We sell indoor flying toys under our own brand and have them made under contract. We want a palm-sized quadcopter that beginners can fold up and carry in a coat pocket.

1. Volume: 100,000 a year.
2. It levels itself and holds its height, so that a first-time pilot needs only to steer. It flies on our 2.4 GHz handset out to 30 m.
3. Ready to fly, it is no larger than 160 x 160 x 45 mm and no heavier than 55 g. It carries no payload.
4. It folds by hand, without tools, to no more than 90 x 80 x 45 mm. Anything that pulls off by hand may come off first.
5. Unfolded, each rotor stays in place against a sideways push of 2 N, and beyond that gives way without breaking.
6. It flies for about five minutes on one 3.7 V lithium pack. The user changes the pack without tools and charges it outside the craft on our USB lead, which has a polarised two-pole connector of 2 mm pitch.
7. A flat wall met from the front, the back or either side must not reach the propellers. Users replace worn propellers by hand.
8. It will be landed badly. One corner must take ten times the craft's weight, and the toy must pass the drop test of EN 71-1.
9. The craft is black, with a metallic red area on top and silver round two front lights, all with crisp colour borders. It has one power button, and no loose wires that could snag.

The maker is a contract toy factory. It has die cutting, circuit board assembly, injection moulding, spraying, pad printing and ultrasonic welding in house, and outside suppliers for motors, cells, springs, fasteners, and turned, stamped and rubber parts.

**Design reasoning**

**1. What the limits ask of each corner**

At the 55 g limit the craft weighs 0.54 N, so each rotor carries 0.135 N in hover. A bad landing puts ten times the weight, 5.4 N, on one corner. Folding must bring a 160 mm craft down to 80 mm wide, so the rotors have to move in beside the hull.

**2. Small propellers straight on the motors**

I choose four 7 mm coreless motors with 43 mm propellers pressed on their shafts. Each gives 0.19 N on a full cell, or 0.76 N in all, which is 1.4 times the weight limit. At 3.7 V I estimate 0.63 N, only 1.2 times. A propeller takes about 0.7 mN·m in flight, and the motor stalls at 2 mN·m. The motor's own sleeves are the only rotor bearings.

The alternative is a geared drive with propellers of about 55 mm. The rotors stand on a 76 mm square. Seen from above, the hull's edge beside the hinge lugs is 23.5 mm from a rotor axis, so a 43 mm disc blows past it with 2 mm to spare. To keep that gap, a 55 mm disc needs rotors 6 mm further out and guards 6 mm larger. The span grows from 140 to about 160 mm, which uses up the limit, and four gear pairs are added.

**3. Hinges that thrust cannot fold**

The arms turn on upright pivots, 19 mm from the rotor in front and 20.4 mm at the rear. Thrust and landing loads run along the hinge axis. If the arms folded upward instead, a 5.4 N landing would put 5.4 x 20.4 = 110 mN·m on the latch, twice what my detent holds.

All four arms swing 104 degrees toward the middle of the flank. Each hub lies in a lug that the hull's seam crosses. A 3.4 mm post from the belly carries the hub alone while the hull is open. A post from the canopy meets it, and one screw from below joins them. The sides of the lug's mouth are the stops.

**4. Four springs in one moulding**

An arm needs a firm click when open. A ball and coil spring at each hinge would mean 800,000 loose pieces a year. Instead, the centre frame has four leaves, each pressing a V nose into notches in a hub.

- A leaf is 10.5 mm long and 6 mm high, and tapers from 2.1 to 1.2 mm.
- The nose lifts about 0.95 mm from its free position as it rides over the hub. At an estimated 9 N/mm that is 8.5 N, and the root sees 8.5 x 10.5 / (6 x 2.1² / 6) = 20 MPa, half of ABS's yield stress of about 40 MPa. Its life over repeated folds has to be tested.
- I estimate release at 55 mN·m, or 55 / 20.4 = 2.7 N at a rear rotor.
- The posts stand 0.08 mm toward the closed side of the lug, where the detent presses the open arm's bore on them. Pivot play then doesn't slacken the leaf.

**5. One arm is beam, motor mount, leg and duct**

The beam is a channel 6 mm wide and 5.6 mm deep, with 1.1 mm walls. Its section modulus is about 14 mm³, so a landing on a rear foot gives 5.4 x 16.6 / 14 = 6 MPa beside the hub.

The can sits 9.6 mm deep in the pod, which is slit, so that it springs. The foot stands directly under the rotor. Two leads run from the can through the slit and a duct, along the channel, under the hub and into a loop of slack. Folding draws about 5.5 mm from that loop.

**6. A bumper that comes off**

A full ring at the rail's radius of 31 mm would run through the hull, whose side comes within 23.5 mm of the rotor axis. I use an arc that spans 104 degrees on the outer side. It stands about 9 mm outside the propeller, so a flat wall meets it first. Its slit collar slides up the pod from below, stops under the beam and snaps over two beads.

The guards meet each other early in folding, so they have to come off first. I accept that, since the brief allows it.

**7. The pack boxed in under the board**

The pack is a 300 mAh cell of 20 x 31.5 x 7.5 mm. It lies low in the belly, between a tray-shaped door and a skirt of the centre frame. The door hooks in at the tail and latches in front. Its rim stops 0.3 mm short of the skirt, which is the overtravel that lets the latch click. Foam 1.5 mm thick fills a 1 mm gap over the cell.

The 30.2 x 35.5 mm flight board sits above on the frame, located by two pins. It carries the inertial sensor for levelling, a barometer for height and the radio. Its aerial is a quarter-wave wire. Firmware limits the current to 9 A and cuts the motors if a rotor jams; there is no fuse. A short in the leads or board escapes the firmware, so the protection strip in the pack is set to cut it off at 12 A. That lies midway between the firmware's 9 A and the 15 A that the connector bears in bursts. The trip has to be tested with a short at the motor's end of the leads, where their resistance lowers the current most.

**8. Colour borders that are real edges**

The red panel and silver surrounds are separate pieces, sprayed before they are cemented to the black canopy. The borders are then moulded edges, with no mask line across the canopy.

**Making, at 100,000 a year**

- Shells, arms, frame, door, button, panel and surrounds: injection-moulded ABS. Shell walls are 1 mm, and the draft is mostly 0.6 degrees or more. Only the belly needs a slide, for its chin opening.
- Guards: moulded PP, which bends in a knock. The groove under each lip runs out at the collar's foot, so the mould needs no slide.
- Propellers: moulded PA6, for tough blades 0.7 mm thick.
- Foam pads: die cut.
- Flight board: FR4, 0.8 mm thick, populated in house.
- Bought: motors, pack, connectors, switch, LEDs and eight thread-forming 1.4 mm screws.

**Assembly**

1. Thread the leads through each arm and press in its motor.
2. Stand the arms on the belly's posts and lay their leads under the hubs.
3. Fit the foam and LEDs to the centre frame, and lower it so that the noses enter the flared notches.
4. Add the board, four screws, the plugs and the button.
5. Cement the surrounds and then the panel to the canopy, lower it, and drive four screws from below.
6. Push on the guards and propellers.
7. Connect the pack outside the hatch, lay it in and close the door.

For service, guards, propellers and pack come off by hand. About 7 mm of each can stands above its pod, to hold while a propeller is pulled. Four screws open the hull.

**Check against the brief**

1. Volume: moulding suits it, but the output isn't shown. Cavities and cycle times have to be worked out, above all for 400,000 guards a year.
2. Levelling, height hold and 30 m range: to be tested. The buyer must first give the handset's radio protocol.
3. Size: met, at about 140 x 141 x 40 mm over guards and hubs. Mass: estimated at 41 g, and perhaps 46 g once the mouldings are weighed; to be tested.
4. Folded size: met, at about 81 x 71 x 40 mm with guards off and propellers turned nearly fore and aft. The user has to turn them by hand.
5. Holding 2 N: 2.7 N estimated at the rear, in the folding direction; to be tested. Giving way: missed for a push the other way, which puts the arm on its stop. The open arm's stop must go, so that a two-way notch holds and releases it; the notch's flanks and the lug's strength have to be worked out.
6. Flight time: 0.3 Ah x 0.8 / 3 A = 0.08 h, or 4.8 minutes, with hover current estimated; to be tested. Pack change: met, since the door unlatches by hand and the plug parts outside the hatch. Charging: the pack's keyed BT2.0 plug has two poles at 2 mm pitch, but the buyer must say whether the USB lead mates with it; if not, the plug must change.
7. Walls: met for flat walls. The rail lies below the blades, so it won't keep out fingers or curtains. That need is missed. Each propeller needs a clip-on ring round its tips, above the hull's edge, to fend off both from the side. Folded, the two rotors on a flank stand 20 mm apart, so the rings must come off first. How they clip on and come off has to be worked out, and their weight and their cost in flight time have to be tested. From above and below a finger can still reach the blades, which a warning doesn't cure: the rings need bars over and under them, whose gaps have to be worked out. Propellers pull off at an estimated 35 N; to be tested.
8. Landing: the beam has ample strength, at 6 MPa against about 40 MPa at yield; lugs, pivots and the drop test are to be tested.
9. Two lights and one button: met. Colours: missed as yet. The plain red and light grey paints of panel and surrounds must become metallic red and silver, and the tan button black. The leads are gripped and can't hang loose, but they can be seen from below in the open channel.

**Bare blades, short circuits and a hard stop**

The model that follows has the protection strip in its pack, with its trip still to be tested, but neither the rings round the propellers nor the two-way notch yet. All three hold up its release: the first two troubles can hurt a child, and the third breaks the brief and alters the lug moulds.

design.py (build123d, millimetres) builds the pieces and their assembly, and ends with product, the parts list, where each made piece names the folder of its shop programs. Its other words: bodies: what moves as one, the first standing still; joins: how the copies of a body hold; joints: a tree, each at 0 in the pose drawn; after: joints that move first; holds_by: the pair that keeps a setting, or hand, or load; lifted: off the floor for this move; stops: copies that meet at the end of a range; followers: pushed along until they touch; cables: drawn only; order: each copy with the way it comes from, and how far; show: about six seconds of the product at work; comes_out: pulls right out; limbs: a latch, tab or flap that bends as part of its piece; yearly: how many are made in a year; spec: the ratings, loads, sizes and flows of such a product; turn: leaves its place by turning; drives: what moves each axis; balances: it walks, flies, swims or balances; tolerances: datums, sizes and fits that matter, by piece. Part 1 of 2:

FILE: design.py
"""Folding toy quadcopter. The nose points to -y, and the craft's left side is +x."""

from functools import cache
from itertools import accumulate
from math import cos, dist, hypot, radians, sin, tan

from build123d import *


WALL = 1.0
DRAFT = 1.0
SLOPE = tan(radians(DRAFT))
FINE_SLOPE = tan(radians(0.6))  # draft of ribs and bores
UP = (Align.CENTER, Align.CENTER, Align.MIN)
DOWN = (Align.CENTER, Align.CENTER, Align.MAX)

# Axes
ROTOR_XY = 38  # the rotors stand on a square
FRONT_ARM, FRONT_SWEEP = 19, -34  # pivot to rotor, and the open arm's angle from +x
REAR_ARM, REAR_SWEEP = 20.4, 23
FOLD = 104

# Hull: half outlines (x, y) from nose to tail
SEAM_Z, SOLE_Z = 18, 5
PLAN = [(0, -38.6), (7.3, -37.5), (12.2, -34.8), (15.7, -30.5), (17.6, -24), (18, -16), (18.1, -4), (17.8, 7), (16.3, 18), (13.8, 27), (9.6, 35), (4.6, 40.6), (0, 42.3)]
SOLE = [(0, -26), (5, -25.6), (8.7, -24.4), (11.4, -22), (12.7, -18), (13, -13), (13, -4), (12.9, 6), (12.4, 15), (10.8, 21.5), (7.8, 26), (4, 28), (0, 28.5)]
NECK = 5  # the point of the outline where the head ends and the wings begin
NECK_STEP = 0.3
HULL_DRAFT = 1.5
# Belly: z, how far the outline has gone from PLAN to SOLE across and along, and the wall's mean lean
BELLY_ROWS = [(SOLE_Z, 1, 1, 62), (6.3, 0.66, 0.8, 50), (9, 0.33, 0.56, 32), (13, 0.12, 0.3, 23), (SEAM_Z, 0, 0, 20)]
# Crowns: y, then the edge (x, z), the heights halfway in and in the middle, and the slope beyond the edge
PANEL_ROWS = [(-41, 5.5, 24.2, 24.5, 24.6, 0), (-37.4, 7.2, 26.5, 27.1, 27.3, 0), (-33, 9.1, 28.6, 29.9, 30.3, 0), (-27, 10.7, 30.4, 32.3, 32.9, 0.1), (-20, 11.9, 31.6, 33.9, 34.8, 0.2),
              (-11, 12.6, 32.1, 34.8, 36, 0.05), (0, 11.8, 32.3, 35.1, 36.8, -0.15), (9, 9.7, 32.9, 35.5, 37, -0.25), (15, 7.8, 33.4, 35.6, 36.9, -0.3), (18.5, 6.6, 33.7, 35.6, 36.7, -0.3)]
WING_ROWS = [(-20, 20, 25.8, 30.6, 31.8, -0.7), (-6, 20, 25.7, 30.9, 32.2, -0.7), (8, 20, 25.2, 30.8, 32.3, -0.7), (22, 18, 23.8, 29.4, 31, -0.7), (34, 14, 22.4, 27.1, 28.6, -0.6), (44, 10, 22, 25, 25.9, -0.5)]
SPINE_ROWS = [(-7, 9.8, 31.6, 33.6, 34.6, -2), (4, 8.6, 32, 34.2, 35.5, -2), (15, 7.2, 32.1, 34.2, 35.3, -2), (25, 5.3, 31.6, 33.1, 33.9, -2), (33, 2.9, 30.4, 31.2, 31.6, -2), (39.3, 0.4, 29.2, 29.3, 29.4, -2)]
CROWN_BASE, CROWN_REACH, SPINE_FLANK = 12, 26, 1.3
CROWN_WALL = 1.15  # measured along z
SHIELD = [(24, -46), (24, -28.5), (12.2, -8.8), (0, 18)]  # the top panel's rear edges
SHIELD_TIP_R, SHOULDER_R = 0.7, 1.5
PANEL_PEGS = [(0, -35.8, 28.4), (11.5, -11.9, 32.6), (-11.5, -11.9, 32.6), (0, 12.4, 37)]  # x, y and the panel's height there
PEG_D, PEG_PLAY, PEG_BOSS_D, PEG_DEPTH = 1.8, 0.2, 3.8, 4.5

# Headlights: (s, z) on an upright plane across the head's corner
LAMP_CORNER, LAMP_ANGLE = (7.2, -37.4), 55
LAMP_OUTLINE = [(-0.2, 26.4), (3.2, 22.2), (9.2, 22.7), (17.8, 32.5)]
LAMP_WINDOW = [(4.4, 23.8), (8.5, 24.4), (10.7, 27.1), (4.2, 25.5)]
LAMP_NOTCH = [(3.6, 40), (3.7, 23.3), (8.8, 23.7), (11.6, 27), (11.7, 40)]
LAMP_FACE = Plane((0, 26.5, 0.3), x_dir=(1, 0, 0.13), z_dir=(-0.13, 0.38, 1))
LAMP_BEVEL, LAMP_PLAY, CEMENT_GAP = 35, 0.15, 0.04
LED_AT, LED_ANGLE, LED_D, LED_PLAY = (7.7, -26.1, 25.2), -53, 3, 0.06  # 3 mm T-1 lamp

# Hinge lugs: u along the open arm, v toward the side it folds to
LUG_R, LUG_BACK = 5.1, 15
LUG_FLARE_CLOSED, LUG_FLARE_OPEN = 15, 6
LUG_Z0, LUG_Z1, LUG_CHAMFER, LUG_LOW_CHAMFER = 12.4, 23.5, 1.4, 0.5
CHEEK_Z0, CHEEK_Z1 = 14.7, 20.7
PIVOT_D, PIVOT_PLAY, PIVOT_SPLIT_Z, PIVOT_SEAT_D = 3.4, 0.2, 18.3, 4.6  # the belly's post carries the arm until the canopy is on
PIVOT_SHIFT = 0.08  # the posts stand toward the closed side, where the detent presses the open arm's bore on them, so that their play doesn't slacken its leaf

# Detent: a leaf of the centre frame presses its V nose into one of two notches in the hub.
# The open arm lets go at about 55 mN m, or 3 N on the pod, and snaps back from 8 degrees
FRONT_NOSE_ANGLE, REAR_NOSE_ANGLE = 225, 217  # from the open arm, the way it folds
NOSE_R, NOSE_SEAT, NOSE_PRESET, NOTCH_PLAY = 0.3, 3.45, 0.25, 0.15  # the tip's radius, and its centre's distance from the pivot when seated
HOLD_FLANK, BACK_FLANK, FOLDED_FLANK = 60, 45, 24  # from the hub's tangent
LEAF_L, LEAF_ROOT_T, LEAF_TIP_T, LEAF_TOP, LEAF_BEND = 10.5, 2.1, 1.2, 20.5, 5.5
LEAF_TIP_AT, LEAF_ROOT_AT, YOKE_T = 4.6, 5.3, 1.5  # a yoke across the deck joins the left leaf to the right one

# Thread-forming screws 1.4 x 8 and 1.4 x 6
SCREW_D, PIVOT_SCREW_L, BOARD_SCREW_L, SCREW_HEAD_D, SCREW_HEAD_H = 1.4, 8, 6, 2.7, 1.15
PILOT_D, CLEAR_D, HEAD_BORE_D, PIVOT_SCREW_Z = 1.1, 1.6, 3, 13.7

# Arm
BEAM_W, BEAM_Z0, BEAM_Z1, BEAM_WALL = 6, 14.9, 20.5, 1.1
PARTING_Z, PARTING_LINE, PARTING_LINE_FROM = 18.6, (0.12, 0.4), 6.5  # the arm's widest line shows as a fine ridge on the beam
HUB_R, HUB_TOP, END_PLAY = 3.85, 21.8, 0.2
CHANNEL_FROM = 2.8  # the leads dive from the beam into the closed gallery under the hub, below the arm's stops
POD_R, POD_Z0, POD_Z1, FOOT_R = 4.5, 5.3, 24.7, 2.7
DUCT_W, DUCT_OUT, DUCT_Z0, SLIT_W = 3.4, 5.5, 6, 1.5
DUCT_TIP_W, DUCT_TIP_H = 1.8, 1.3  # its wedge finds the slot of a guard that is turned 15 degrees
EJECTOR_MARKS = [(7, 3), (11, 2)]  # from the pivot, and across
GRIP_FROM_ROTOR, GRIP_T, GRIP_GAP, GRIP_Z = 10, 1, 1, 16.5  # ribs that pinch the motor's two 0.6 leads; its plug passes on edge between them and the duct

# Coreless motor 7 x 16.7 with a 0.8 shaft
CAN_D, CAN_L, CAN_TOP = 7, 16.7, 31.8
SEAT_LAND, CAN_TIGHT = 2.9, 0.06  # the straight part of the can's seat
SEAT_RIBS, SEAT_RIB_R, SEAT_RIB_TIGHT = (60, 120, 240, 300), 0.8, 0.05  # straight ribs spring the slit pod on the can up to its rim
BACKING_R, BACKING_T = 1.3, 1  # ribs that back the brush plate while a propeller is pressed on, and run out into the foot's wall
NOSE_D, NOSE_H, SHAFT_D, SHAFT_OUT = 2.2, 0.6, 0.8, 4.3

# Propeller
HUB_D, HUB_Z0, HUB_Z1 = 4.7, 33, 40
PROP_BORE, PROP_BORE_BAND, PROP_LAND, PROP_GUIDE = 0.75, 0.03, 1.6, 0.83  # the usual bore for a 0.8 shaft; only the land grips, so that it pulls off at about 35 N
BORE_FLOOR = 0.9  # it stops on the shaft's end, so that the hub clears the can
BLADE_Z, BLADE_T, BLADE_EDGE = 36.6, 0.7, 0.4
# radius, leading and trailing edge across the blade, pitch angle
BLADE_ROWS = [(1.2, 1.3, -1.5, 45), (4, 1.8, -2.3, 36), (8, 2.4, -3.4, 26), (13, 2.8, -3.9, 19), (18, 2.9, -3.5, 15), (22, 2.8, -2.6, 13)]
BLADE_CAMBER, PROP_R = 0.05, 21.5

# Guard
COLLAR_R, COLLAR_Z0, COLLAR_Z1, COLLAR_PLAY = 5.7, 11, 20.4, 0.03
JAW_ROOT, JAW_RIB_ANGLE, JAW_RIB_R, JAW_RIB_LAND, JAW_PRESET, JAW_BEND = 56, 146, 0.7, 1, 0.2, 8.5  # the slit collar's halves spring on the pod with a rib each
# A lip on each half snaps over a bead on the pod: on with about 6 N, off with about 10 N
CATCH_ANGLE, LIP_SPAN, BEAD_SPAN = 114, 24, 16
BEAD_H, BEAD_LAND, BEAD_LEAD_IN, BEAD_HOLD, LIP_PRESET = 0.35, 0.2, 20, 35, 0.15
SLOT_LEAD_IN, LIP_LEAD_IN = 0.6, 0.8
STRUT_D, STRUT_Z, STRUT_ANGLE, STRUT_BEND_R, STRUT_LEAN = 1.75, 18.8, 35, 4.8, 6
RAIL_D, RISER_W, RISER_FROM = 2, 1.9, 42
RAIL_MARK_D, RAIL_MARK_DEPTH = 1.4, 0.15  # an ejector's mark on the rail over each strut
RAIL = [(0, 31.3, 30.2), (17, 31.2, 29), (STRUT_ANGLE, 31, 27), (44, 31.4, 27.5), (52, 32, 29.6)]  # angle, radius, z

# Belly
CHIN_Z, CHIN_W, CHIN_H = 12.8, 7.6, 5.8
TABS = [(13, -24, 5.2), (11.6, 20.5, 5.2)]  # x, y and the underside
TAB_W, TAB_L = 1.7, 3.4
GUIDES = [(0, -37.5, 90), (17, -7, 180), (-17, -7, 0), (0, 41.1, -90)]  # ribs that locate the canopy
GUIDE_H = 1.5
POSTS = [(x, y) for x in (-13.2, 13.2) for y in (-13, 11)]
POST_D, POST_SPIGOT, POST_PLAY, BOSS_D = 3, 0.7, 0.15, 5  # the posts' ends stand in sockets of the centre frame

# Battery bay: the door is a tray, whose rim meets the frame's skirt round the cell
DOOR = [(11.3, -19.8), (11.3, 15), (7.2, 24)]
DOOR_GAP, DOOR_CORNER_R, RIM_T, RIM_TOP = 0.2, 1.5, 1.1, 9.8
RIM_GAP = 0.3  # the door goes this far past flush before its rim meets the skirt, so that the barb clicks in
TONGUE_X, TONGUE_W, TONGUE_L, TONGUE_T = 4.9, 3.4, 1.4, 1.25
SILL_W, SILL_L = 5, 1  # a sill between the tongues keeps the hooked end from sinking in
LATCH_W, LATCH_T, LATCH_GAP, LATCH_LEAN, LATCH_TOP, BARB, LATCH_TAB = 9, 1.2, 1.9, 0.8, 14.2, 0.75, 0.8  # it frees at about 4.5 N
BARB_LAND, BARB_RELIEF = 0.25, 0.3  # the barb dips as it swings back, so its underside rises from a flat land to the tip
CELL_W, CELL_L, CELL_T, CELL_Y, STRIP_L, CELL_PLAY = 20, 27, 7.5, -18.3, 4.5, 0.4
DECK_Z, DECK_T = 14.5, 1
BATTERY_PAD, BATTERY_PAD_Y, PAD_CORNER_R = (14, 8, 1.5), -3.4, 1
SOCKET_W, SOCKET_T, SOCKET_L = 5.9, 4.5, 8.5
PLUG_PITCH, PLUG_PIN_D, PLUG_L = 2, 1, 4.5
PLUG_TIGHT = 0.03  # every plug's flanks grip its socket

# Flight board
BOARD_Z, BOARD_T = 16.5, 0.8
BOARD_TOP = BOARD_Z + BOARD_T
BOARD = [(15.1, -16.2), (15.1, 13), (12.5, 19.3)]
BOARD_PINS, BOARD_PIN_D, BOARD_PIN_PLAY = [(-13.2, -9.2), (13.2, 7.2)], 1.2, 0.1
FRONT_HEADER, REAR_HEADER, LAMP_HEADER_X = (7.3, -12.7), (6.8, 15.8), 0  # the motors' sockets on the left, and the lamps'
HEADER_PITCH, HEADER_L, HEADER_H, HEADER_MOUTH, HEADER_WIRE_Z = 1.2, 4.5, 1.4, 2.55, 0.95
BATTERY_PADS = [(1.3, 14.6), (-1.3, 14.6)]  # plus and minus
BATTERY_COMB_Z, BATTERY_COMB_W = 22.2, 7  # combs in the yokes pinch the battery's and the motors' leads
AERIAL_PAD = (-13.7, -1.6)
BAROMETER_AT, BAROMETER_PAD, BAROMETER_NOTCH = (-10, -4.9), (9, 4, 3), (3, 1)  # the pad's length, height and width

# Power button
SWITCH_X, SWITCH_Y, SWITCH_TRAVEL = 12.2, -1, 0.2
SWITCH_BODY, PLUNGER_W, PLUNGER_T, PLUNGER_OUT = (2.9, 3.5, 1.35), 1.7, 0.8, 0.65  # EVQP7 tactile switch
KNOB_D, KNOB_END, KNOB_PLAY = 3, 19, 0.2
CAP_X, CAP_FLANGE, CAP_TAIL = 15.6, (1.1, 5, 4.4), (3, 1.3)  # its tail lies on the board

FLOOR_Z = SOLE_Z + WALL
LEDGE_Z = CAN_TOP - CAN_L
SHAFT_TOP = CAN_TOP + NOSE_H + SHAFT_OUT
LATCH_Y = DOOR[0][1] - LATCH_GAP - LATCH_T
CELL_END = CELL_Y + CELL_L + STRIP_L
PLUG_Z = FLOOR_Z + CELL_T / 2
PLUNGER_X = SWITCH_X + SWITCH_BODY[0] / 2 + PLUNGER_OUT
WIRE_Z = BOARD_TOP + HEADER_WIRE_Z
MOTOR_LEAD_D, LED_LEAD_D, BATTERY_LEAD_D = 0.6, 0.5, 1.6  # the battery's are 22 AWG


def polar(r, angle, z=0.0):
    return Vector(r * cos(radians(angle)), r * sin(radians(angle)), z)


def both_sides(half):
    """A half outline with its mirror image across x = 0."""
    return [*half, *[(-x, y) for x, y in reversed(half) if x]]


def handed(shape, side):
    return shape if side > 0 else shape.mirror(Plane.YZ)


class Corner:
    """One corner of the craft: side is 1 on the left, end is -1 in front, blades is the propeller's angle at rest."""

    def __init__(self, name, side, end, blades):
        self.name, self.side, self.end, self.blades = name, side, end, blades
        self.length, sweep = (FRONT_ARM, FRONT_SWEEP) if end < 0 else (REAR_ARM, REAR_SWEEP)
        self.heading = sweep if side > 0 else 180 - sweep
        self.folds = -side * end  # 1: anticlockwise from above
        self.spins = side * end
        self.rotor = Vector(side * ROTOR_XY, end * ROTOR_XY, 0)
        self.pivot = self.rotor - polar(self.length, self.heading)
        self.at_pivot = Location(self.pivot, (0, 0, self.heading))
        self.at_rotor = Location(self.rotor, (0, 0, self.heading))
        self.nose_angle = FRONT_NOSE_ANGLE if end < 0 else REAR_NOSE_ANGLE
        self.leaf_root = self.at_nose(LEAF_ROOT_AT, -LEAF_L)
        x, y = FRONT_HEADER if end < 0 else REAR_HEADER
        self.header = Location((side * x, y, BOARD_TOP), (0, 0, 90 + 90 * end))
        self.comb = Vector(side * x, self.leaf_root.Y - end * YOKE_T / 2, WIRE_Z)

    def at_nose(self, out, along):
        """A point out from the pivot through the detent's nose, and along the way the hub turns past it in folding."""
        spot = polar(out, self.nose_angle) + polar(along, self.nose_angle + 90)
        return self.point(spot.X, spot.Y, 0)

    def point(self, u, v, z):
        return self.pivot + polar(u, self.heading, z) + polar(v * self.folds, self.heading + 90)

    def place(self, shape):
        return (shape if self.folds > 0 else shape.mirror(Plane.XZ)).moved(self.at_pivot)


CORNERS = [Corner("front left", 1, -1, -63), Corner("front right", -1, -1, 25), Corner("rear left", 1, 1, 40), Corner("rear right", -1, 1, -23)]
LAMP_HEADER = Location((LAMP_HEADER_X, FRONT_HEADER[1], BOARD_TOP))


# ---------------------------------------------------------------- the hull's bodies

def spline_like(points, pattern, tangents=None):
    """A spline that is spaced as the pattern is, so that the sections of a loft match point for point."""
    spacing = [0, *accumulate(dist(a, b) for a, b in zip(pattern, pattern[1:]))]
    return Edge.make_spline([Vector(p) for p in points], tangents and [Vector(t) for t in tangents], parameters=spacing)


def plan_face(half, z, inset=0.0, step=0.0):
    """The hull's outline at one height, set in by inset; the wings lie step behind the head."""
    ring = [(-half[1][0], half[1][1]), *half, (-half[-2][0], half[-2][1])]
    points = []
    for (xa, ya), (x, y), (xb, yb) in zip(ring, ring[1:], ring[2:]):
        run = hypot(xb - xa, yb - ya)
        points.append((x - inset * (yb - ya) / run, y + inset * (xb - xa) / run))
    head = both_sides(points[NECK::-1])
    wings = both_sides([(points[NECK][0] - step, points[NECK][1]), *points[NECK + 1:]])
    edges = [spline_like(head, both_sides(PLAN[NECK::-1]), [(0, -1), (0, 1)]), spline_like(wings, both_sides(PLAN[NECK:]), [(0, 1), (0, -1)])]
    if step:
        edges += [Edge.make_line(head[end], wings[end]) for end in (0, -1)]
    return Face(Wire(edges)).moved(Pos(0, 0, z))


@cache
def hull_walls(inset=0.0):
    """The canopy's upright walls, drafted from the seam."""
    with BuildPart() as walls:
        loft([plan_face(PLAN, z, inset + (z - SEAM_Z) * tan(radians(HULL_DRAFT)), 0 if inset else NECK_STEP) for z in (SEAM_Z - 2 * inset, 40)], ruled=True)
    return walls.part


def crown(rows, drop=0.0, inset=0.0, flank=None, creased=False):
    """A solid under a crowned top, which may be creased along its middle. Its flanks run out over flank, or to CROWN_REACH."""
    with BuildPart() as solid:
        for y, x, edge, halfway, middle, slope in rows:
            x -= inset
            out = x + flank if flank else CROWN_REACH
            low = edge + slope * (out - x)
            with BuildSketch(Plane.XZ.offset(-y)):
                with BuildLine():
                    top = both_sides([(x, edge - drop), (x / 2, halfway - drop), (0, middle - drop)])
                    for points in (top[:3], top[2:]) if creased else (top,):
                        add(spline_like(points, [(k, 0) for k in range(len(points))]))
                    Polyline(*both_sides([(x, edge - drop), (out, low - drop), (out, CROWN_BASE)]))
                make_face()
        loft()
    return solid.part


@cache
def panel_crown(drop=0.0):
    return crown(PANEL_ROWS, drop)


def shield_prism(inset=0.0):
    with BuildPart() as prism:
        for z in (CROWN_BASE - 1, 40):
            with BuildSketch(Plane.XY.offset(z)) as shield:
                Polygon(*both_sides(SHIELD), align=None)
                offset(amount=(z - 33) * -2 * SLOPE - inset, kind=Kind.INTERSECTION)
                fillet(shield.vertices().sort_by(Axis.Y)[-1], SHIELD_TIP_R)
        loft(ruled=True)
    return prism.part


def lamp_plane(side):
    """The upright plane across a corner of the head, on which a headlight is drawn."""
    along = polar(1, side * LAMP_ANGLE)
    return Plane((side * LAMP_CORNER[0], LAMP_CORNER[1], 0), x_dir=along, z_dir=(along.Y, -along.X, 0))


def at_both_lamps(shape):
    return [handed(shape, side).moved(lamp_plane(side).location) for side in (1, -1)]


def before_lamp(depth):
    """All that lies outside a headlight's face, set back by depth."""
    with BuildPart() as outside:
        with Locations(LAMP_FACE.location * Pos(8, 0, -depth)):
            Box(50, 50, 20, align=UP)
    return outside.part


def lamp_prism(outline, grow=0.0, back=5.0):
    with BuildPart() as prism:
        with BuildSketch(Plane.XY.offset(-back)):
            Polygon(*outline, align=None)
            if grow:
                offset(amount=grow, kind=Kind.INTERSECTION)
        extrude(amount=back + 6, dir=(0, 0, 1))
    return prism.part


def lamp_notch():
    return lamp_prism(LAMP_NOTCH, back=3.5)


@cache
def canopy_body(inset=0.0):
    """The canopy as a solid; with an inset, the room inside it, which is open under the top panel."""
    drop = inset * CROWN_WALL
    with BuildPart() as head:
        add(shield_prism(inset))
        if inset < WALL:
            add(panel_crown(CROWN_WALL + CEMENT_GAP + inset / 4), mode=Mode.INTERSECT)
    with BuildPart() as body:
        add(crown(WING_ROWS, drop))
        add(crown([row for row in SPINE_ROWS if row[1] > 2 * inset], drop, inset / 2, SPINE_FLANK, creased=not inset))
        add(head.part)
        add(hull_walls(inset), mode=Mode.INTERSECT)
        if inset:
            add(at_both_lamps(before_lamp(WALL + inset)), mode=Mode.SUBTRACT)
        else:
            fillet([e for e in body.edges() if e.length > 20 and e.center().Y > 0 and SEAM_Z + 4 < e.bounding_box().min.Z and e.bounding_box().max.Z < 29], SHOULDER_R)
    return body.part


@cache
def belly_body(inset=0.0):
    """The belly as a solid; with an inset, the room inside it."""
    with BuildPart() as body:
        faces = []
        for z, across, along, lean in BELLY_ROWS:
            half = [(x + across * (sx - x), y + along * (sy - y)) for (x, y), (sx, sy) in zip(PLAN, SOLE)]
            rise = inset if z == SOLE_Z else 1.05 * inset * sin(radians(lean))
            faces.append(plan_face(half, z + rise, 1.05 * inset * cos(radians(lean))))
        loft(faces)
    return body.part


def lug_face(z, inset):
    r = LUG_R - inset
    closed, mouth = polar(r, LUG_FLARE_CLOSED - 90), polar(r, 90 - LUG_FLARE_OPEN)
    with BuildSketch(Plane.XY.offset(z)) as lug:
        with BuildLine():
            ThreePointArc(closed, (r, 0), mouth)
            Polyline(mouth, mouth + polar(LUG_BACK, 180 - LUG_FLARE_OPEN), closed + polar(LUG_BACK, 180 + LUG_FLARE_CLOSED), closed)
        make_face()
    return lug.sketch.face()


def lug_body(levels):
    """A lug's outline through (z, inset) levels, drafted from the seam."""
    with BuildPart() as lug:
        loft([lug_face(z, inset + abs(z - SEAM_Z) * SLOPE) for z, inset in levels], ruled=True)
    return lug.part


def lug_mouth(cheek_z):
    """The room that the beam sweeps between the seam and one cheek. Its ends are the arm's stops."""
    half = BEAM_W / 2
    stop = polar(half, FOLD + 90)
    with BuildPart() as mouth:
        with BuildSketch(Plane.XY.offset(SEAM_Z)):
            Polygon((0, -half), (8, -half), (8, 7), stop + polar(8, FOLD), stop, align=None)
        extrude(amount=cheek_z - SEAM_Z, taper=0.6)
    return mouth.part


def upper_lug_room():
    with BuildPart() as room:
        add(lug_body([(SEAM_Z, WALL), (LUG_Z1 - LUG_CHAMFER - 0.3, WALL), (LUG_Z1 - WALL - 0.1, WALL + 0.6)]))
        add(lug_mouth(CHEEK_Z1))
    return room.part


def lower_lug_room():
    with BuildPart() as room:
        add(lug_body([(LUG_Z0 + WALL + 0.1, WALL), (SEAM_Z, WALL)]))
        add(lug_mouth(CHEEK_Z0))
    return room.part


def knob_hole():
    with BuildPart() as hole:
        with BuildSketch(Plane.YZ.offset(CAP_X)):
            with Locations((SWITCH_Y, SEAM_Z)):
                Circle(KNOB_D / 2 + KNOB_PLAY)
        extrude(amount=4)
    return hole.part


def chin_opening(length=14.0):
    with BuildPart() as opening:
        with BuildSketch(Plane.XZ.offset(29)):
            with Locations((0, CHIN_Z)):
                Ellipse(CHIN_W / 2, CHIN_H / 2)
        extrude(amount=length)
    return opening.part


def post(d, z0, z1, slope=FINE_SLOPE):
    """A drafted round that is d across at its free end z1."""
    root = d / 2 + abs(z1 - z0) * slope
    return Solid.make_cone(root, d / 2, abs(z1 - z0), Plane((0, 0, z0), z_dir=(0, 0, 1 if z1 > z0 else -1)))


def vee(centre, behind, ahead):
    """Three corners of a V that points at the pivot, as (out, along). Each flank is (angle, distance from the tip's centre)."""
    (a, to_a), (b, to_b) = ((radians(angle), distance) for angle, distance in (behind, ahead))
    out, along = centre - (to_a * sin(b) + to_b * sin(a)) / sin(a + b), (to_b * cos(a) - to_a * cos(b)) / sin(a + b)
    reach = LEAF_TIP_AT - LEAF_TIP_T / 2
    return [(reach, along - (reach - out) / tan(a)), (out, along), (reach, along + (reach - out) / tan(b))]


# ---------------------------------------------------------------- shells

def make_canopy():
    with BuildPart() as pocket:
        add(lamp_prism([*LAMP_OUTLINE, (LAMP_OUTLINE[-1][0] + 0.2, 40), (LAMP_OUTLINE[0][0] - 0.2, 40)], LAMP_PLAY))
        add(before_lamp(WALL + CEMENT_GAP), mode=Mode.INTERSECT)
        add(lamp_notch())
    with BuildPart() as pivot:
        add(post(PIVOT_SEAT_D, LUG_Z1 - WALL, HUB_TOP + END_PLAY, 2 * SLOPE))
        add(post(PIVOT_D, HUB_TOP + END_PLAY, PIVOT_SPLIT_Z))
        chamfer(pivot.edges().sort_by(Axis.Z)[0], 0.3)
        add(post(PILOT_D - 0.05, PIVOT_SPLIT_Z, PIVOT_SCREW_Z + PIVOT_SCREW_L + 0.6), mode=Mode.SUBTRACT)
    with BuildPart() as room:
        add(canopy_body(WALL))
        with Locations(*PANEL_PEGS):
            add(post(PEG_BOSS_D, 2, -PEG_DEPTH - WALL), mode=Mode.SUBTRACT)
    with BuildPart() as canopy:
        add(canopy_body())
        add([c.place(lug_body([(SEAM_Z, 0), (LUG_Z1 - LUG_CHAMFER, 0), (LUG_Z1, LUG_CHAMFER - 0.2)])) for c in CORNERS])
        add([room.part, *[c.place(upper_lug_room()) for c in CORNERS]], mode=Mode.SUBTRACT)
        add([c.place(Pos(0, -PIVOT_SHIFT) * pivot.part) for c in CORNERS])
        with Locations(*PANEL_PEGS):
            Hole(PEG_D / 2, PEG_DEPTH)
        add([knob_hole(), *at_both_lamps(pocket.part)], mode=Mode.SUBTRACT)
    return canopy.part


def make_top_panel():
    with BuildPart() as pegs:
        for x, y, z in PANEL_PEGS:
            with Locations((x, y, z - PEG_DEPTH + 0.2)):
                Cylinder((PEG_D - PEG_PLAY) / 2, PEG_DEPTH + 1, align=UP)
            chamfer(pegs.edges(Select.LAST).sort_by(Axis.Z)[0], 0.3)
        add(panel_crown(CROWN_WALL / 2), mode=Mode.INTERSECT)
    with BuildPart() as panel:
        add(shield_prism())
        add(hull_walls(), mode=Mode.INTERSECT)
        add(panel_crown(), mode=Mode.INTERSECT)
        add(panel_crown(CROWN_WALL), mode=Mode.SUBTRACT)
        add(at_both_lamps(lamp_prism([(-4, 20), (22, 20), (22, 40), (-4, 40)], back=0.85)), mode=Mode.SUBTRACT)
        add(pegs.part)
    return panel.part


def headlight_surround(side):
    with BuildPart() as window:
        with BuildSketch(Plane.XY.offset(-1)):
            Polygon(*LAMP_WINDOW, align=None)
        extrude(amount=6)
        add(before_lamp(WALL - 0.3), mode=Mode.INTERSECT)
        throat = window.faces().sort_by(Axis(LAMP_FACE.location))[0]
    with BuildPart() as surround:
        add(lamp_prism(LAMP_OUTLINE))
        add(before_lamp(WALL), mode=Mode.INTERSECT)
        add(before_lamp(0), mode=Mode.SUBTRACT)
        add(lamp_prism(LAMP_WINDOW), mode=Mode.SUBTRACT)
        extrude(-throat, amount=WALL, taper=-LAMP_BEVEL, mode=Mode.SUBTRACT)
        if side < 0:
            mirror(about=Plane.YZ, mode=Mode.REPLACE)
    return surround.part


def make_left_headlight_surround():
    return headlight_surround(1)


def make_right_headlight_surround():
    return headlight_surround(-1)


def door_face(z, grow=0.0):
    with BuildSketch(Plane.XY.offset(z)) as door:
        Polygon(*both_sides(DOOR), align=None)
        fillet(door.vertices(), DOOR_CORNER_R)
        if grow:
            offset(amount=grow)
    return door.sketch


def make_belly_shell():
    with BuildPart() as seat:
        add(post(PIVOT_SEAT_D, LUG_Z0 + WALL, CHEEK_Z0, SLOPE))
        add(post(PIVOT_D, CHEEK_Z0, PIVOT_SPLIT_Z, SLOPE))
        chamfer(seat.edges().sort_by(Axis.Z)[-1], 0.3)
    with BuildPart() as board_post:
        add(post(POST_D, SOLE_Z, DECK_Z + POST_SPIGOT, SLOPE))
        chamfer(board_post.edges().sort_by(Axis.Z)[-1], 0.3)
    with BuildPart() as room:
        add(belly_body(WALL))
        with Locations(*POSTS):
            add(board_post.part, mode=Mode.SUBTRACT)
        with BuildSketch(Plane.XY.offset(SOLE_Z)):
            with Locations(*[(x * 1.25, y) for x, y in POSTS]):
                Rectangle(5, WALL + 0.1)
        extrude(amount=DECK_Z - SOLE_Z - 1, taper=0.6, mode=Mode.SUBTRACT)
        with BuildSketch(Plane.XY.offset(SEAM_Z + GUIDE_H)):
            with Locations(*[Location((x, y), angle) for x, y, angle in GUIDES]):
                Rectangle(3, WALL - 0.1)
        extrude(amount=SOLE_Z - SEAM_Z, taper=-0.6, mode=Mode.SUBTRACT)
    with BuildPart() as belly:
        add(belly_body())
        add([c.place(lug_body([(LUG_Z0, LUG_LOW_CHAMFER), (LUG_Z0 + LUG_LOW_CHAMFER, 0), (SEAM_Z, 0)])) for c in CORNERS])
        for x, y, z in TABS:
            with BuildSketch(Plane.XY.offset(z)):
                with Locations((x, y), (-x, y)):
                    RectangleRounded(TAB_W, TAB_L, 0.4)
            extrude(amount=6, taper=-DRAFT)
        add([room.part, *[c.place(lower_lug_room()) for c in CORNERS]], mode=Mode.SUBTRACT)
        add([c.place(Pos(0, -PIVOT_SHIFT) * seat.part) for c in CORNERS])
        with BuildSketch(Plane.XY.offset(SEAM_Z)):
            with Locations(*[Location((x, y), angle) * Pos(0.8, 0) for x, y, angle in GUIDES]):
                Rectangle(1.3, WALL - 0.1)
        extrude(amount=GUIDE_H, taper=3)
        with Locations(*[(x, y, DECK_Z + POST_SPIGOT) for x, y in POSTS]):
            Hole(PILOT_D / 2, BOARD_SCREW_L - 1)
        with Locations(*[Location(c.point(0, -PIVOT_SHIFT, LUG_Z0), (180, 0, 0)) for c in CORNERS]):
            Hole(HEAD_BORE_D / 2, PIVOT_SCREW_Z - LUG_Z0)
        add([c.place(Pos(0, -PIVOT_SHIFT) * post(CLEAR_D, PIVOT_SPLIT_Z, PIVOT_SCREW_Z)) for c in CORNERS], mode=Mode.SUBTRACT)
        extrude(door_face(SOLE_Z - 1, DOOR_GAP), amount=WALL + 2, dir=(0, 0, 1), mode=Mode.SUBTRACT)
        with Locations((0, LATCH_Y - 0.05, SOLE_Z)):
            Box(LATCH_W + 1, 4, 3 * WALL, align=(Align.CENTER, Align.MIN, Align.CENTER), mode=Mode.SUBTRACT)
        with BuildSketch(Plane.YZ):
            edge, under = DOOR[-1][1] + DOOR_GAP, FLOOR_Z + 0.05
            Polygon((edge, FLOOR_Z - 0.1), (edge + 1.6, FLOOR_Z - 0.1), (edge + 0.8, under + WALL), (edge - DOOR_GAP - SILL_L, under + WALL), (edge - DOOR_GAP - SILL_L, under + 0.3), (edge - 0.7, under), (edge, under), align=None)
        extrude(amount=SILL_W / 2, both=True)
        add(chin_opening(), mode=Mode.SUBTRACT)
        add(knob_hole(), mode=Mode.SUBTRACT)
    return belly.part


def latch_slit():
    """The gap between the two legs of the door's latch spring. The outer leg leans in, and so swings clear of the hatch."""
    front, top = DOOR[0][1], LATCH_TOP - LATCH_T
    with BuildPart() as slit:
        with BuildSketch(Plane.YZ) as gap:
            Polygon((front - LATCH_GAP, SOLE_Z - 1), (front, SOLE_Z - 1), (front, FLOOR_Z), (front - (top - FLOOR_Z) * FINE_SLOPE, top), (front - LATCH_GAP + LATCH_LEAN * 0.85, top), (front - LATCH_GAP, FLOOR_Z), align=None)
            fillet(gap.vertices().group_by(Axis.Y)[-1], 0.5)
        extrude(amount=LATCH_W / 2 + 1, both=True)
    return slit.part


def make_battery_door():
    rear, root = DOOR[-1][1], DOOR[0][1] + LATCH_T
    catch, grip = FLOOR_Z + 0.05, SOLE_Z - LATCH_TAB
    tip = catch + BARB_RELIEF
    with BuildPart() as rim:
        extrude(door_face(FLOOR_Z), amount=RIM_TOP - FLOOR_Z, dir=(0, 0, 1), taper=0.6)
        extrude(door_face(FLOOR_Z, -RIM_T), amount=RIM_TOP - FLOOR_Z, dir=(0, 0, 1), taper=-0.6, mode=Mode.SUBTRACT)
        with BuildSketch(Plane.YZ):
            Polygon((DOOR[1][1] + 1, RIM_TOP), (rear - WALL - 0.5, catch + TONGUE_T), (rear + 1, catch + TONGUE_T), (rear + 1, RIM_TOP), align=None)
        extrude(amount=CELL_W, both=True, mode=Mode.SUBTRACT)
        with Locations((0, rear, FLOOR_Z)):
            Box(2 * TONGUE_X - TONGUE_W, 4, RIM_TOP, align=UP, mode=Mode.SUBTRACT)
    with BuildPart() as door:
        with BuildSketch(Plane.YZ) as latch:
            Polygon((root, SOLE_Z), (root, FLOOR_Z), (root - (LATCH_TOP - FLOOR_Z) * FINE_SLOPE, LATCH_TOP), (LATCH_Y + LATCH_LEAN, LATCH_TOP), (LATCH_Y + 0.2, tip + 2.1), (LATCH_Y - BARB, tip + 0.5),
                    (LATCH_Y - BARB, tip), (LATCH_Y - BARB_LAND, catch), (LATCH_Y, catch), (LATCH_Y, grip), (LATCH_Y + LATCH_T + 0.5, grip), (LATCH_Y + LATCH_T + 0.5, SOLE_Z), align=None)
            fillet(latch.vertices().group_by(Axis.Y)[-1], 1.3)
        extrude(amount=LATCH_W / 2, both=True)
        with BuildSketch(Plane.XY.offset(SOLE_Z - 1)):
            with Locations((0, LATCH_Y + 1)):
                Rectangle(LATCH_W, 10)
        extrude(amount=LATCH_TOP, taper=0.6, mode=Mode.INTERSECT)
        add(latch_slit(), mode=Mode.SUBTRACT)
        extrude(door_face(SOLE_Z), amount=WALL, dir=(0, 0, 1))
        add(rim.part)
        with BuildSketch(Plane.YZ.offset(-TONGUE_X), Plane.YZ.offset(TONGUE_X)):
            Polygon((rear - 1.4, FLOOR_Z), (rear, FLOOR_Z), (rear, catch), (rear + 0.9, catch), (rear + TONGUE_L, catch + 0.3), (rear + TONGUE_L, catch + TONGUE_T), (rear - 1.3, catch + TONGUE_T), align=None)
        extrude(amount=TONGUE_W / 2, both=True)
    return door.part


def led_place(side):
    """A headlight LED's flange, its axis pointing out through the window."""
    way = polar(1, LED_ANGLE)
    return Plane((side * LED_AT[0], *LED_AT[1:]), x_dir=(-way.Y, side * way.X, 0), z_dir=(side * way.X, way.Y, 0)).location


def yoke_face(c):
    """The detent's two leaves at one end of the craft, as moulded, and the yoke between them. c is the left corner."""
    x, y, _ = c.leaf_root
    nose = [c.at_nose(*corner) for corner in vee(NOSE_SEAT - NOSE_PRESET, (HOLD_FLANK, NOSE_R), (BACK_FLANK, NOSE_R))]
    heel, inner_root = c.at_nose(LEAF_TIP_AT + LEAF_TIP_T / 2, 0.6), Vector(x - LEAF_ROOT_T / 2, y)
    half = [(x + LEAF_ROOT_T / 2 - 0.35, y - c.end * YOKE_T), (x + LEAF_ROOT_T / 2, y), *[(p.X, p.Y) for p in (*nose, heel, inner_root)]]
    with BuildSketch(Plane.XY.offset(DECK_Z)) as yoke:
        Polygon(*both_sides(half)[::c.end], align=None)
        for spot, radius in ((nose[1], NOSE_R), (inner_root, 1)):
            fillet([v for v in yoke.vertices() if dist((abs(v.X), v.Y), (spot.X, spot.Y)) < 0.01], radius)
    return yoke.sketch

def make_centre_frame():
    top, half = DECK_Z + DECK_T, DOOR[0][0]
    front, rear = CELL_Y - CELL_PLAY, CELL_END + CELL_PLAY
    front_left, _, rear_left, _ = CORNERS
    with BuildPart() as skirt:
        with BuildSketch(Plane.XY.offset(DECK_Z)):
            Polygon(*both_sides([(half, front - RIM_T), (half, rear + RIM_T)]), align=None)
        extrude(amount=DECK_Z - RIM_TOP - RIM_GAP, dir=(0, 0, -1), taper=0.6)
        with BuildSketch(Plane.XY.offset(DECK_Z)):
            with Locations((0, (front + rear) / 2)):
                RectangleRounded(2 * (half - RIM_T), rear - front, 0.6)
            with Locations((0, front)):
                Rectangle(LATCH_W + 1, 4)
            with Locations((0, rear)):
                Rectangle(SOCKET_W + 1, 4)
        extrude(amount=RIM_TOP - DECK_Z, taper=-0.6, mode=Mode.SUBTRACT)
    with BuildPart() as pin:
        add(post(BOARD_PIN_D + 1.2, top, BOARD_Z))
        add(post(BOARD_PIN_D, BOARD_Z, BOARD_TOP + 0.6))
        chamfer(pin.edges().sort_by(Axis.Z)[-1], 0.3)
    fork_at = Vector(*LED_AT[:2]) + polar(1.8, LED_ANGLE)
    with BuildPart() as fork:
        with BuildSketch(Location((fork_at.X, fork_at.Y, DECK_Z), (0, 0, LED_ANGLE))):
            Rectangle(1.3, LED_D + 2.2)
        extrude(amount=LED_AT[2] + 1 - DECK_Z, taper=0.6)
        with BuildSketch(led_place(1)):
            with Locations((0, 1.5)):
                SlotCenterToCenter(3, LED_D + LED_PLAY, rotation=90)
        extrude(amount=4, mode=Mode.SUBTRACT)
        with BuildSketch(Plane.XY.offset(DECK_Z)):
            Polygon((5, front), (fork_at + polar(2.6, LED_ANGLE - 90)), (fork_at + polar(2.6, LED_ANGLE + 90)), (9, front), align=None)
        extrude(amount=DECK_T, dir=(0, 0, 1))
    with BuildPart() as frame:
        with BuildSketch(Plane.XY.offset(DECK_Z)):
            Polygon(*both_sides([(half, front - RIM_T), (half, rear_left.leaf_root.Y)]), align=None)
            with Locations(*POSTS):
                Circle(BOSS_D / 2)
            with Locations(*[(x - 1.5 * x / abs(x), y) for x, y in POSTS]):
                Rectangle(3, BOSS_D)
            with Locations(*[(x - x / abs(x), y) for x, y in BOARD_PINS]):
                RectangleRounded(4.8, 3.6, 1)
            with Locations((0, -11.5), (0, 6)):
                RectangleRounded(16, 7, 1.5, mode=Mode.SUBTRACT)
            with Locations((0, BATTERY_PADS[0][1])):
                RectangleRounded(6, 4, 1, mode=Mode.SUBTRACT)
        extrude(amount=DECK_T)
        add(skirt.part)
        with Locations(*POSTS):
            add(post(BOSS_D - 0.1, top, BOARD_Z))
        with Locations(*BOARD_PINS):
            add(pin.part)
        # a strut under the board ties each leaf's root to its screw
        for c in CORNERS:
            root, boss = Vector(c.leaf_root.X - c.side * 0.5, c.comb.Y), Vector(c.side * POSTS[-1][0], POSTS[c.end > 0][1])
            with BuildSketch(Plane.XY.offset(DECK_Z)):
                Polygon(*[(p.X + c.side * across, p.Y) for p, across in ((root, 1), (root, -3.6), (boss, -2.2), (boss, 0.6))][::c.end * c.side], align=None)
            extrude(amount=BOARD_Z - 0.1 - DECK_Z, dir=(0, 0, 1))
        with Locations(*[Location((x, y, DECK_Z), (180, 0, 0)) for x, y in POSTS]):
            CounterBoreHole(CLEAR_D / 2, (POST_D + POST_PLAY) / 2, POST_SPIGOT)
        for c in (front_left, rear_left):
            extrude(yoke_face(c), amount=LEAF_TOP - DECK_Z, dir=(0, 0, 1), taper=0.6)
        # combs, and the gap for the lamps' leads
        with BuildSketch(Plane.XY.offset(LEAF_TOP)):
            with Locations((0, rear_left.comb.Y)):
                Rectangle(BATTERY_COMB_W, YOKE_T - 0.2)
        extrude(amount=BATTERY_COMB_Z + 1.2 - LEAF_TOP, taper=0.6)
        with Locations((0, rear_left.comb.Y, BATTERY_COMB_Z - BATTERY_LEAD_D / 2)):
            Box(2 * BATTERY_LEAD_D - 0.2, 2 * YOKE_T, 4, align=UP, mode=Mode.SUBTRACT)
        with Locations(*[c.comb - Vector(0, 0, 0.4) for c in CORNERS]):
            Box(GRIP_GAP, 2 * YOKE_T, 4, align=UP, mode=Mode.SUBTRACT)
        with Locations((LAMP_HEADER_X, front_left.comb.Y, BOARD_TOP)):
            Box(6 * HEADER_PITCH, 2 * YOKE_T, 4, align=UP, mode=Mode.SUBTRACT)
        add([handed(fork.part, side) for side in (1, -1)])
    return frame.part


def make_switch_cap():
    with BuildPart() as cap:
        with BuildSketch(Plane.YZ):
            RectangleRounded(*CAP_FLANGE[1:], 0.8)
        extrude(amount=CAP_FLANGE[0])
        with BuildSketch(Plane.YZ.offset(CAP_FLANGE[0])):
            Circle(KNOB_D / 2)
        extrude(amount=KNOB_END - CAP_X - CAP_FLANGE[0], taper=0.6)
        fillet(cap.edges().sort_by(Axis.X)[-1], 0.4)
        with BuildSketch(Plane.YZ):
            RectangleRounded(*CAP_TAIL, 0.3)
        extrude(amount=PLUNGER_X - CAP_X)
    return cap.part


# ---------------------------------------------------------------- arms, guards and propellers

def pod_radius(z):
    return POD_R - abs(PARTING_Z - z) * FINE_SLOPE


def pod_room():
    """The motor's seat, the hollow foot, and the slit that takes the leads to the beam; about the rotor's axis."""
    seat = (CAN_D - CAN_TIGHT) / 2
    mouth = seat + (POD_Z1 - LEDGE_Z - SEAT_LAND) * FINE_SLOPE
    with BuildPart() as room:
        with BuildSketch(Plane.XZ):
            Polygon((0, 1.4), (0.8, 1.4), (1.3, 2.6), (1.7, POD_Z0 + 1.1), (2.9, POD_Z0 + 1.1), (3.05, LEDGE_Z), (seat, LEDGE_Z), (seat, LEDGE_Z + SEAT_LAND), (mouth, POD_Z1 - 0.3), (mouth + 0.3, POD_Z1), (0, POD_Z1), align=None)
        revolve(axis=Axis.Z)
        for z, tight in ((LEDGE_Z, SEAT_RIB_TIGHT), (POD_Z1 - 1.5, SEAT_RIB_TIGHT), (POD_Z1 - 0.4, -0.1)):
            with BuildSketch(Plane.XY.offset(z)):
                with Locations(polar(CAN_D / 2 - tight + SEAT_RIB_R, 0)):
                    Circle(SEAT_RIB_R)
        rib = loft(ruled=True, mode=Mode.PRIVATE)
        with Locations(*[Rot(0, 0, angle) for angle in SEAT_RIBS]):
            add(rib, mode=Mode.SUBTRACT)
        with BuildSketch(Plane.XY.offset(LEDGE_Z)):
            with GridLocations(0, 2 * BACKING_R + 3, 1, 2):
                Rectangle(BACKING_T, 3)
        extrude(amount=-LEDGE_Z, taper=-0.6, mode=Mode.SUBTRACT)
        for z, out in ((DUCT_Z0 + WALL, DUCT_OUT - WALL), (BEAM_Z0, DUCT_OUT + 0.4)):
            with BuildSketch(Plane.XY.offset(z)):
                Rectangle(out, SLIT_W + 2 * (z - DUCT_Z0 - WALL) * SLOPE, align=(Align.MAX, Align.CENTER))
            extrude(amount=POD_Z1 - z, taper=-DRAFT)
    return room.part


def notch(behind, ahead):
    """A notch in the hub for the detent's nose, drafted from the parting, and flared at the top as a lead-in."""
    corners = vee(NOSE_SEAT, behind, ahead)
    with BuildPart() as cutter:
        for z, deeper in ((BEAM_Z0, 0.08), (PARTING_Z, 0), (HUB_TOP - 0.9, 0.05), (HUB_TOP, 0.5)):
            with BuildSketch(Plane.XY.offset(z)) as section:
                Polygon(*[(out - deeper, along) for out, along in corners[::-1]], (HUB_R + 1, corners[0][1]), (HUB_R + 1, corners[2][1]), align=None)
                fillet(section.vertices().sort_by(Axis.X)[0], NOSE_R)
        loft(ruled=True)
    return cutter.part


def about_catches(profile, span):
    """A profile (r, z) turned about the pod's axis through span, at both of the guard's catches."""
    with BuildPart() as sectors:
        for way in (1, -1):
            with BuildSketch(Plane.XZ.rotated((0, 0, way * CATCH_ANGLE - span / 2))):
                Polygon(*profile, align=None)
            revolve(axis=Axis.Z, revolution_arc=span)
    return sectors.part


def bead_ramp(r):
    """The height of the bead's holding face at a radius."""
    return PARTING_Z + BEAD_LAND / 2 + (POD_R + BEAD_H - r) / tan(radians(BEAD_HOLD))


def arm(corner):
    length, inside = corner.length, BEAM_W / 2 - BEAM_WALL
    crest, root, under = POD_R + BEAD_H, POD_R - 0.1, PARTING_Z - BEAD_LAND / 2
    bead = [(root, under - (crest - root) / tan(radians(BEAD_LEAD_IN))), (crest, under), (crest, bead_ramp(crest)), (root, bead_ramp(root))]
    with BuildPart() as hub:
        with BuildSketch(Plane.XZ):
            Polygon((0, BEAM_Z0), (HUB_R - 0.04, BEAM_Z0), (HUB_R, PARTING_Z), (HUB_R - 0.03, HUB_TOP - 0.5), (HUB_R - 0.5, HUB_TOP), (0, HUB_TOP), align=None)
        revolve(axis=Axis.Z)
        # in each notch the nose bears on one flank, and presses the arm on its stop
        with Locations(Rot(0, 0, corner.nose_angle)):
            add(notch((HOLD_FLANK, NOSE_R), (BACK_FLANK, NOSE_R + NOTCH_PLAY)), mode=Mode.SUBTRACT)
        with Locations(Rot(0, 0, corner.nose_angle - FOLD)):
            add(notch((HOLD_FLANK, NOSE_R + NOTCH_PLAY), (FOLDED_FLANK, NOSE_R)), mode=Mode.SUBTRACT)
    with BuildPart() as channel:
        with BuildSketch(Plane.XY.offset(BEAM_Z0)):
            with Locations((CHANNEL_FROM, 0)):
                RectangleRounded(length - DUCT_OUT - 0.2 - CHANNEL_FROM, 2 * inside, 0.4, align=(Align.MIN, Align.CENTER))
        extrude(amount=BEAM_Z1 - BEAM_WALL - BEAM_Z0, taper=DRAFT)
    with BuildPart() as part:
        for z in (BEAM_Z0, BEAM_Z1):
            with BuildSketch(Plane.XY.offset(PARTING_Z)):
                with Locations((HUB_R / 2, 0)):
                    Rectangle(length - HUB_R / 2, BEAM_W, align=(Align.MIN, Align.CENTER))
            extrude(amount=z - PARTING_Z, taper=0.6)
        with BuildSketch(Plane.YZ.offset(PARTING_LINE_FROM)):
            proud, high = PARTING_LINE
            Polygon(*both_sides([(BEAM_W / 2 - 0.05, PARTING_Z - high / 2), (BEAM_W / 2 + proud, PARTING_Z), (BEAM_W / 2 - 0.05, PARTING_Z + high / 2)]), align=None)
        extrude(amount=length - COLLAR_R - 0.2 - PARTING_LINE_FROM)
        add(hub.part)
        # the leads' channel and their grip
        add(channel.part, mode=Mode.SUBTRACT)
        with BuildSketch(Plane.YZ.offset(length - GRIP_FROM_ROTOR)):
            wall, jaw, roof = BEAM_W / 2 - BEAM_WALL / 2, GRIP_GAP / 2, BEAM_Z1 - BEAM_WALL / 2
            Polygon((jaw, roof), (jaw, GRIP_Z + 0.4), (jaw + 0.4, GRIP_Z), (wall, GRIP_Z), (wall, roof), align=None)
            mirror(about=Plane.YZ)
        extrude(amount=GRIP_T / 2, both=True)
        with BuildSketch(Plane.XZ):
            bore = (PIVOT_D + PIVOT_PLAY) / 2
            Polygon((0, BEAM_Z0), (bore + 0.2, BEAM_Z0), (bore + 0.04, BEAM_Z0 + 0.3), (bore, PARTING_Z), (bore + 0.03, HUB_TOP - 0.3), (bore + 0.3, HUB_TOP), (0, HUB_TOP), align=None)
        revolve(axis=Axis.Z, mode=Mode.SUBTRACT)
        # pod, foot and duct
        with BuildSketch(Plane.XZ.moved(Pos(length, 0, 0))) as pod:
            with BuildLine():
                Spline((0, 0), (1.9, 1.3), (FOOT_R, POD_Z0), tangents=[(1, 0), (0.06, 1)])
                Polyline((FOOT_R, POD_Z0), (pod_radius(POD_Z0), POD_Z0), (POD_R, PARTING_Z), (pod_radius(POD_Z1), POD_Z1), (0, POD_Z1), (0, 0))
            make_face()
            fillet([v for v in pod.vertices() if v.X > FOOT_R + 1 and v.Y < POD_Z0 + 0.1], 0.9)
        revolve(axis=Axis((length, 0, 0), (0, 0, 1)))
        for z, out, width in ((DUCT_Z0, DUCT_OUT, DUCT_TIP_W), (DUCT_Z0 + DUCT_TIP_H, DUCT_OUT + 0.02, DUCT_W), (BEAM_Z0, DUCT_OUT + 0.1, DUCT_W + 0.17)):
            with BuildSketch(Plane.XY.offset(z)):
                with Locations((length - out, 0)):
                    RectangleRounded(3, width, 0.6, align=(Align.MIN, Align.CENTER))
        loft(ruled=True)
        with Locations((length, 0)):
            add(about_catches(bead, BEAD_SPAN))
            add(pod_room(), mode=Mode.SUBTRACT)
        for u, across in EJECTOR_MARKS:
            with Locations((u, 0, BEAM_Z1)):
                Hole(across / 2, 0.12)
        if corner.folds < 0:
            mirror(about=Plane.XZ, mode=Mode.REPLACE)
    return part.part


def make_front_left_arm():
    return arm(CORNERS[0])


def make_front_right_arm():
    return arm(CORNERS[1])


def make_rear_left_arm():
    return arm(CORNERS[2])


def make_rear_right_arm():
    return arm(CORNERS[3])


def strut_path():
    """A strut's centre line in its upright plane: root, start and end of the bend, and the rail."""
    _, r, z = RAIL[2]
    turn = 90 - STRUT_LEAN
    rise = STRUT_BEND_R * (1 - cos(radians(turn)))
    end = (r - (z - STRUT_Z - rise) / tan(radians(turn)), STRUT_Z + rise)
    return (POD_R + 0.3, STRUT_Z), (end[0] - STRUT_BEND_R * sin(radians(turn)), STRUT_Z), end, (r, z)


def riser_face():
    """Foot and head of the flat on a strut's inner side, under the rail."""
    _, bend, _, top = strut_path()
    foot = Vector(bend) + Vector(0, STRUT_BEND_R) + polar(STRUT_BEND_R + 0.1, -RISER_FROM)
    return (foot.X, foot.Y), (top[0] - RAIL_D / 2 - 0.1, top[1] + 0.2)


def rail_path():
    return Edge.make_spline([polar(r, -angle, z) for angle, r, z in RAIL[:0:-1]] + [polar(r, angle, z) for angle, r, z in RAIL])


def lip_relief(inside=POD_R - 0.6):
    """The groove under each lip, in which the pod's bead lies. It runs out at the collar's foot, and so needs no slide."""
    tip, floor = POD_R - LIP_PRESET, POD_R + BEAD_H - 0.08
    lip = [(r, bead_ramp(r + LIP_PRESET) + 0.03) for r in (floor, tip)]
    return about_catches([(inside, COLLAR_Z0), (floor + (PARTING_Z - COLLAR_Z0) * FINE_SLOPE, COLLAR_Z0), *lip, (inside + 0.3, lip[1][1])], LIP_SPAN)


def collar_room():
    """The pod's place in the guard's collar, with the slots for duct and beam."""
    foot = pod_radius(COLLAR_Z0) + COLLAR_PLAY
    top, tip = foot + (COLLAR_Z1 - COLLAR_Z0) * FINE_SLOPE, POD_R - LIP_PRESET
    with BuildPart() as room:
        with BuildSketch(Plane.XZ):
            Polygon((0, COLLAR_Z0), (foot, COLLAR_Z0), (top, COLLAR_Z1 - 0.4), (top + 0.3, COLLAR_Z1), (0, COLLAR_Z1), align=None)
        revolve(axis=Axis.Z)
        add(about_catches([(tip, PARTING_Z), (top + 0.4, PARTING_Z), (top + 0.4, COLLAR_Z1), (top + 0.3, COLLAR_Z1), (tip, COLLAR_Z1 - LIP_LEAD_IN)], LIP_SPAN), mode=Mode.SUBTRACT)
        add(lip_relief())
        for way in (1, -1):
            # a rib runs out into the wall at its top, as a lead-in
            for z, proud in ((COLLAR_Z0, JAW_PRESET), (COLLAR_Z0 + JAW_RIB_LAND, JAW_PRESET), (BEAM_Z0 - SLOT_LEAD_IN, -0.2)):
                with BuildSketch(Plane.XY.offset(z)):
                    with PolarLocations(pod_radius(z) - proud + JAW_RIB_R, 1, way * JAW_RIB_ANGLE):
                        Circle(JAW_RIB_R)
            loft(ruled=True, mode=Mode.SUBTRACT)
        slot = DUCT_W + 0.35
        for z, width in ((COLLAR_Z0, slot), (BEAM_Z0 - SLOT_LEAD_IN, slot + 0.12), (BEAM_Z0, slot + 2 * SLOT_LEAD_IN)):
            with BuildSketch(Plane.XY.offset(z)):
                Rectangle(COLLAR_R + 0.5, width, align=(Align.MAX, Align.CENTER))
        loft(ruled=True)
        with BuildSketch(Plane.XY.offset(BEAM_Z0)):
            Rectangle(COLLAR_R + 0.5, BEAM_W, align=(Align.MAX, Align.CENTER))
        extrude(amount=COLLAR_Z1 - BEAM_Z0, taper=-DRAFT)
    return room.part


def make_guard():
    root, bend, rise, top = strut_path()
    with BuildPart() as strut:
        with BuildLine(Plane.XZ):
            Line(root, bend)
            RadiusArc(bend, rise, -STRUT_BEND_R)
            Line(rise, top)
        with BuildSketch(Plane.YZ.offset(root[0])):
            with Locations((0, STRUT_Z)):
                Circle(STRUT_D / 2)
        sweep()
        with Locations(Location((root[0], 0, STRUT_Z), (0, 90, 0))):
            Cone(1.55, 0.7, 2.4, align=UP)
        # the riser's inner side is filled out to the rail's edge
        with BuildSketch(Plane.XZ):
            with BuildLine():
                foot, head = riser_face()
                back = [(rise[0] + 0.1, rise[1]), (top[0] + 0.1, top[1] + 0.4)]
                RadiusArc(foot, back[0], -STRUT_BEND_R)
                Polyline(*back, head, foot)
            make_face()
        extrude(amount=RISER_W / 2, both=True)
    with BuildPart() as guard:
        path = rail_path()
        with BuildSketch(Plane(path @ 0, x_dir=(path % 0).cross(Vector(0, 0, 1)), z_dir=path % 0)):
            Circle(RAIL_D / 2)
        sweep(path=path)
        fillet(guard.edges().filter_by(lambda e: e.is_closed), 0.9)
        with BuildSketch(Plane.XZ):
            Polygon((0, COLLAR_Z0), (COLLAR_R - 0.25, COLLAR_Z0), (COLLAR_R - 0.08, COLLAR_Z0 + 0.3), (COLLAR_R, STRUT_Z), (COLLAR_R - 0.05, COLLAR_Z1), (0, COLLAR_Z1), align=None)
        revolve(axis=Axis.Z)
        with Locations(Rot(0, 0, STRUT_ANGLE), Rot(0, 0, -STRUT_ANGLE)):
            add(strut.part)
        with Locations(*[polar(top[0], way * STRUT_ANGLE, top[1] + RAIL_D) for way in (1, -1)]):
            Hole(RAIL_MARK_D / 2, RAIL_D / 2 + RAIL_MARK_DEPTH)
        add(collar_room(), mode=Mode.SUBTRACT)
    return guard.part


def camber_line(lead, trail, pitch):
    """Trailing edge, middle and leading edge of a blade's section, as (y, z)."""
    rise = tan(radians(pitch))
    return [(y, BLADE_Z + y * rise + bow * (lead - trail)) for y, bow in ((trail, 0), ((lead + trail) / 2, BLADE_CAMBER), (lead, 0))]


def propeller(spins):
    with BuildPart() as blade:
        for r, *section in BLADE_ROWS:
            line = camber_line(*section)
            half = [t / 2 / cos(radians(section[2])) for t in (BLADE_EDGE, BLADE_T, BLADE_EDGE)]
            upper, lower = ([(y, z + way * h) for (y, z), h in zip(line, half)] for way in (1, -1))
            with BuildSketch(Plane.YZ.offset(r)):
                with BuildLine():
                    ThreePointArc(*upper)
                    Line(upper[2], lower[2])
                    Spline(*lower[::-1])
                    Line(lower[0], upper[0])
                make_face()
        loft()
        with BuildSketch(Plane.XY.offset(HUB_Z0)) as tip:
            Polygon((0, -6), (PROP_R - 4.5, -6), (PROP_R - 0.6, -2.2), (PROP_R, 1.9), (PROP_R - 2, 4.6), (0, 4.6), align=None)
            fillet(tip.vertices().sort_by(Axis.X)[-2], 3)
            fillet(tip.vertices().sort_by(Axis.X)[-1], 1.2)
        extrude(amount=HUB_Z1 - HUB_Z0, mode=Mode.INTERSECT)
    with BuildPart() as prop:
        r = HUB_D / 2
        with BuildSketch(Plane.XZ):
            with BuildLine():
                Polyline((0.55, HUB_Z1), (0.5, SHAFT_TOP + BORE_FLOOR), (0, SHAFT_TOP + BORE_FLOOR), (0, SHAFT_TOP), (PROP_BORE / 2, SHAFT_TOP), (PROP_BORE / 2, SHAFT_TOP - PROP_LAND),
                         (PROP_GUIDE / 2, SHAFT_TOP - PROP_LAND - 0.2), (PROP_GUIDE / 2, HUB_Z0 + 0.3), (0.6, HUB_Z0), (r - 0.5, HUB_Z0), (r, HUB_Z0 + 1.3), (r - 0.04, HUB_Z1 - 2))
                RadiusArc((r - 0.04, HUB_Z1 - 2), (0.55, HUB_Z1), -2.05)
            make_face()
        revolve(axis=Axis.Z)
        with PolarLocations(0, 2):
            add(blade.part)
        if spins < 0:
            mirror(about=Plane.XZ, mode=Mode.REPLACE)
    return prop.part


def make_propeller_ccw():
    return propeller(1)


def make_propeller_cw():
    return propeller(-1)


# ---------------------------------------------------------------- board and pads

def make_flight_board():
    with BuildPart() as board:
        with BuildSketch():
            Polygon(*both_sides(BOARD), align=None)
            with Locations(*POSTS):
                Circle(CLEAR_D / 2, mode=Mode.SUBTRACT)
            with Locations(*BOARD_PINS):
                Circle((BOARD_PIN_D + BOARD_PIN_PLAY) / 2, mode=Mode.SUBTRACT)
        extrude(amount=BOARD_T)
    return board.part


def barometer_pad_outline():
    """A bridge of bare open-cell foam over the barometer, as (x, y, corner radius). Only its two feet are glued, so that the vent breathes."""
    (length, height, _), (span, clear) = BAROMETER_PAD, BAROMETER_NOTCH
    half = [(span / 2, clear, 0.4), (span / 2, 0, 0.4), (length / 2, 0, 0.4), (length / 2, height, PAD_CORNER_R)]
    return [*half, *[(-x, y, r) for x, y, r in reversed(half)]]
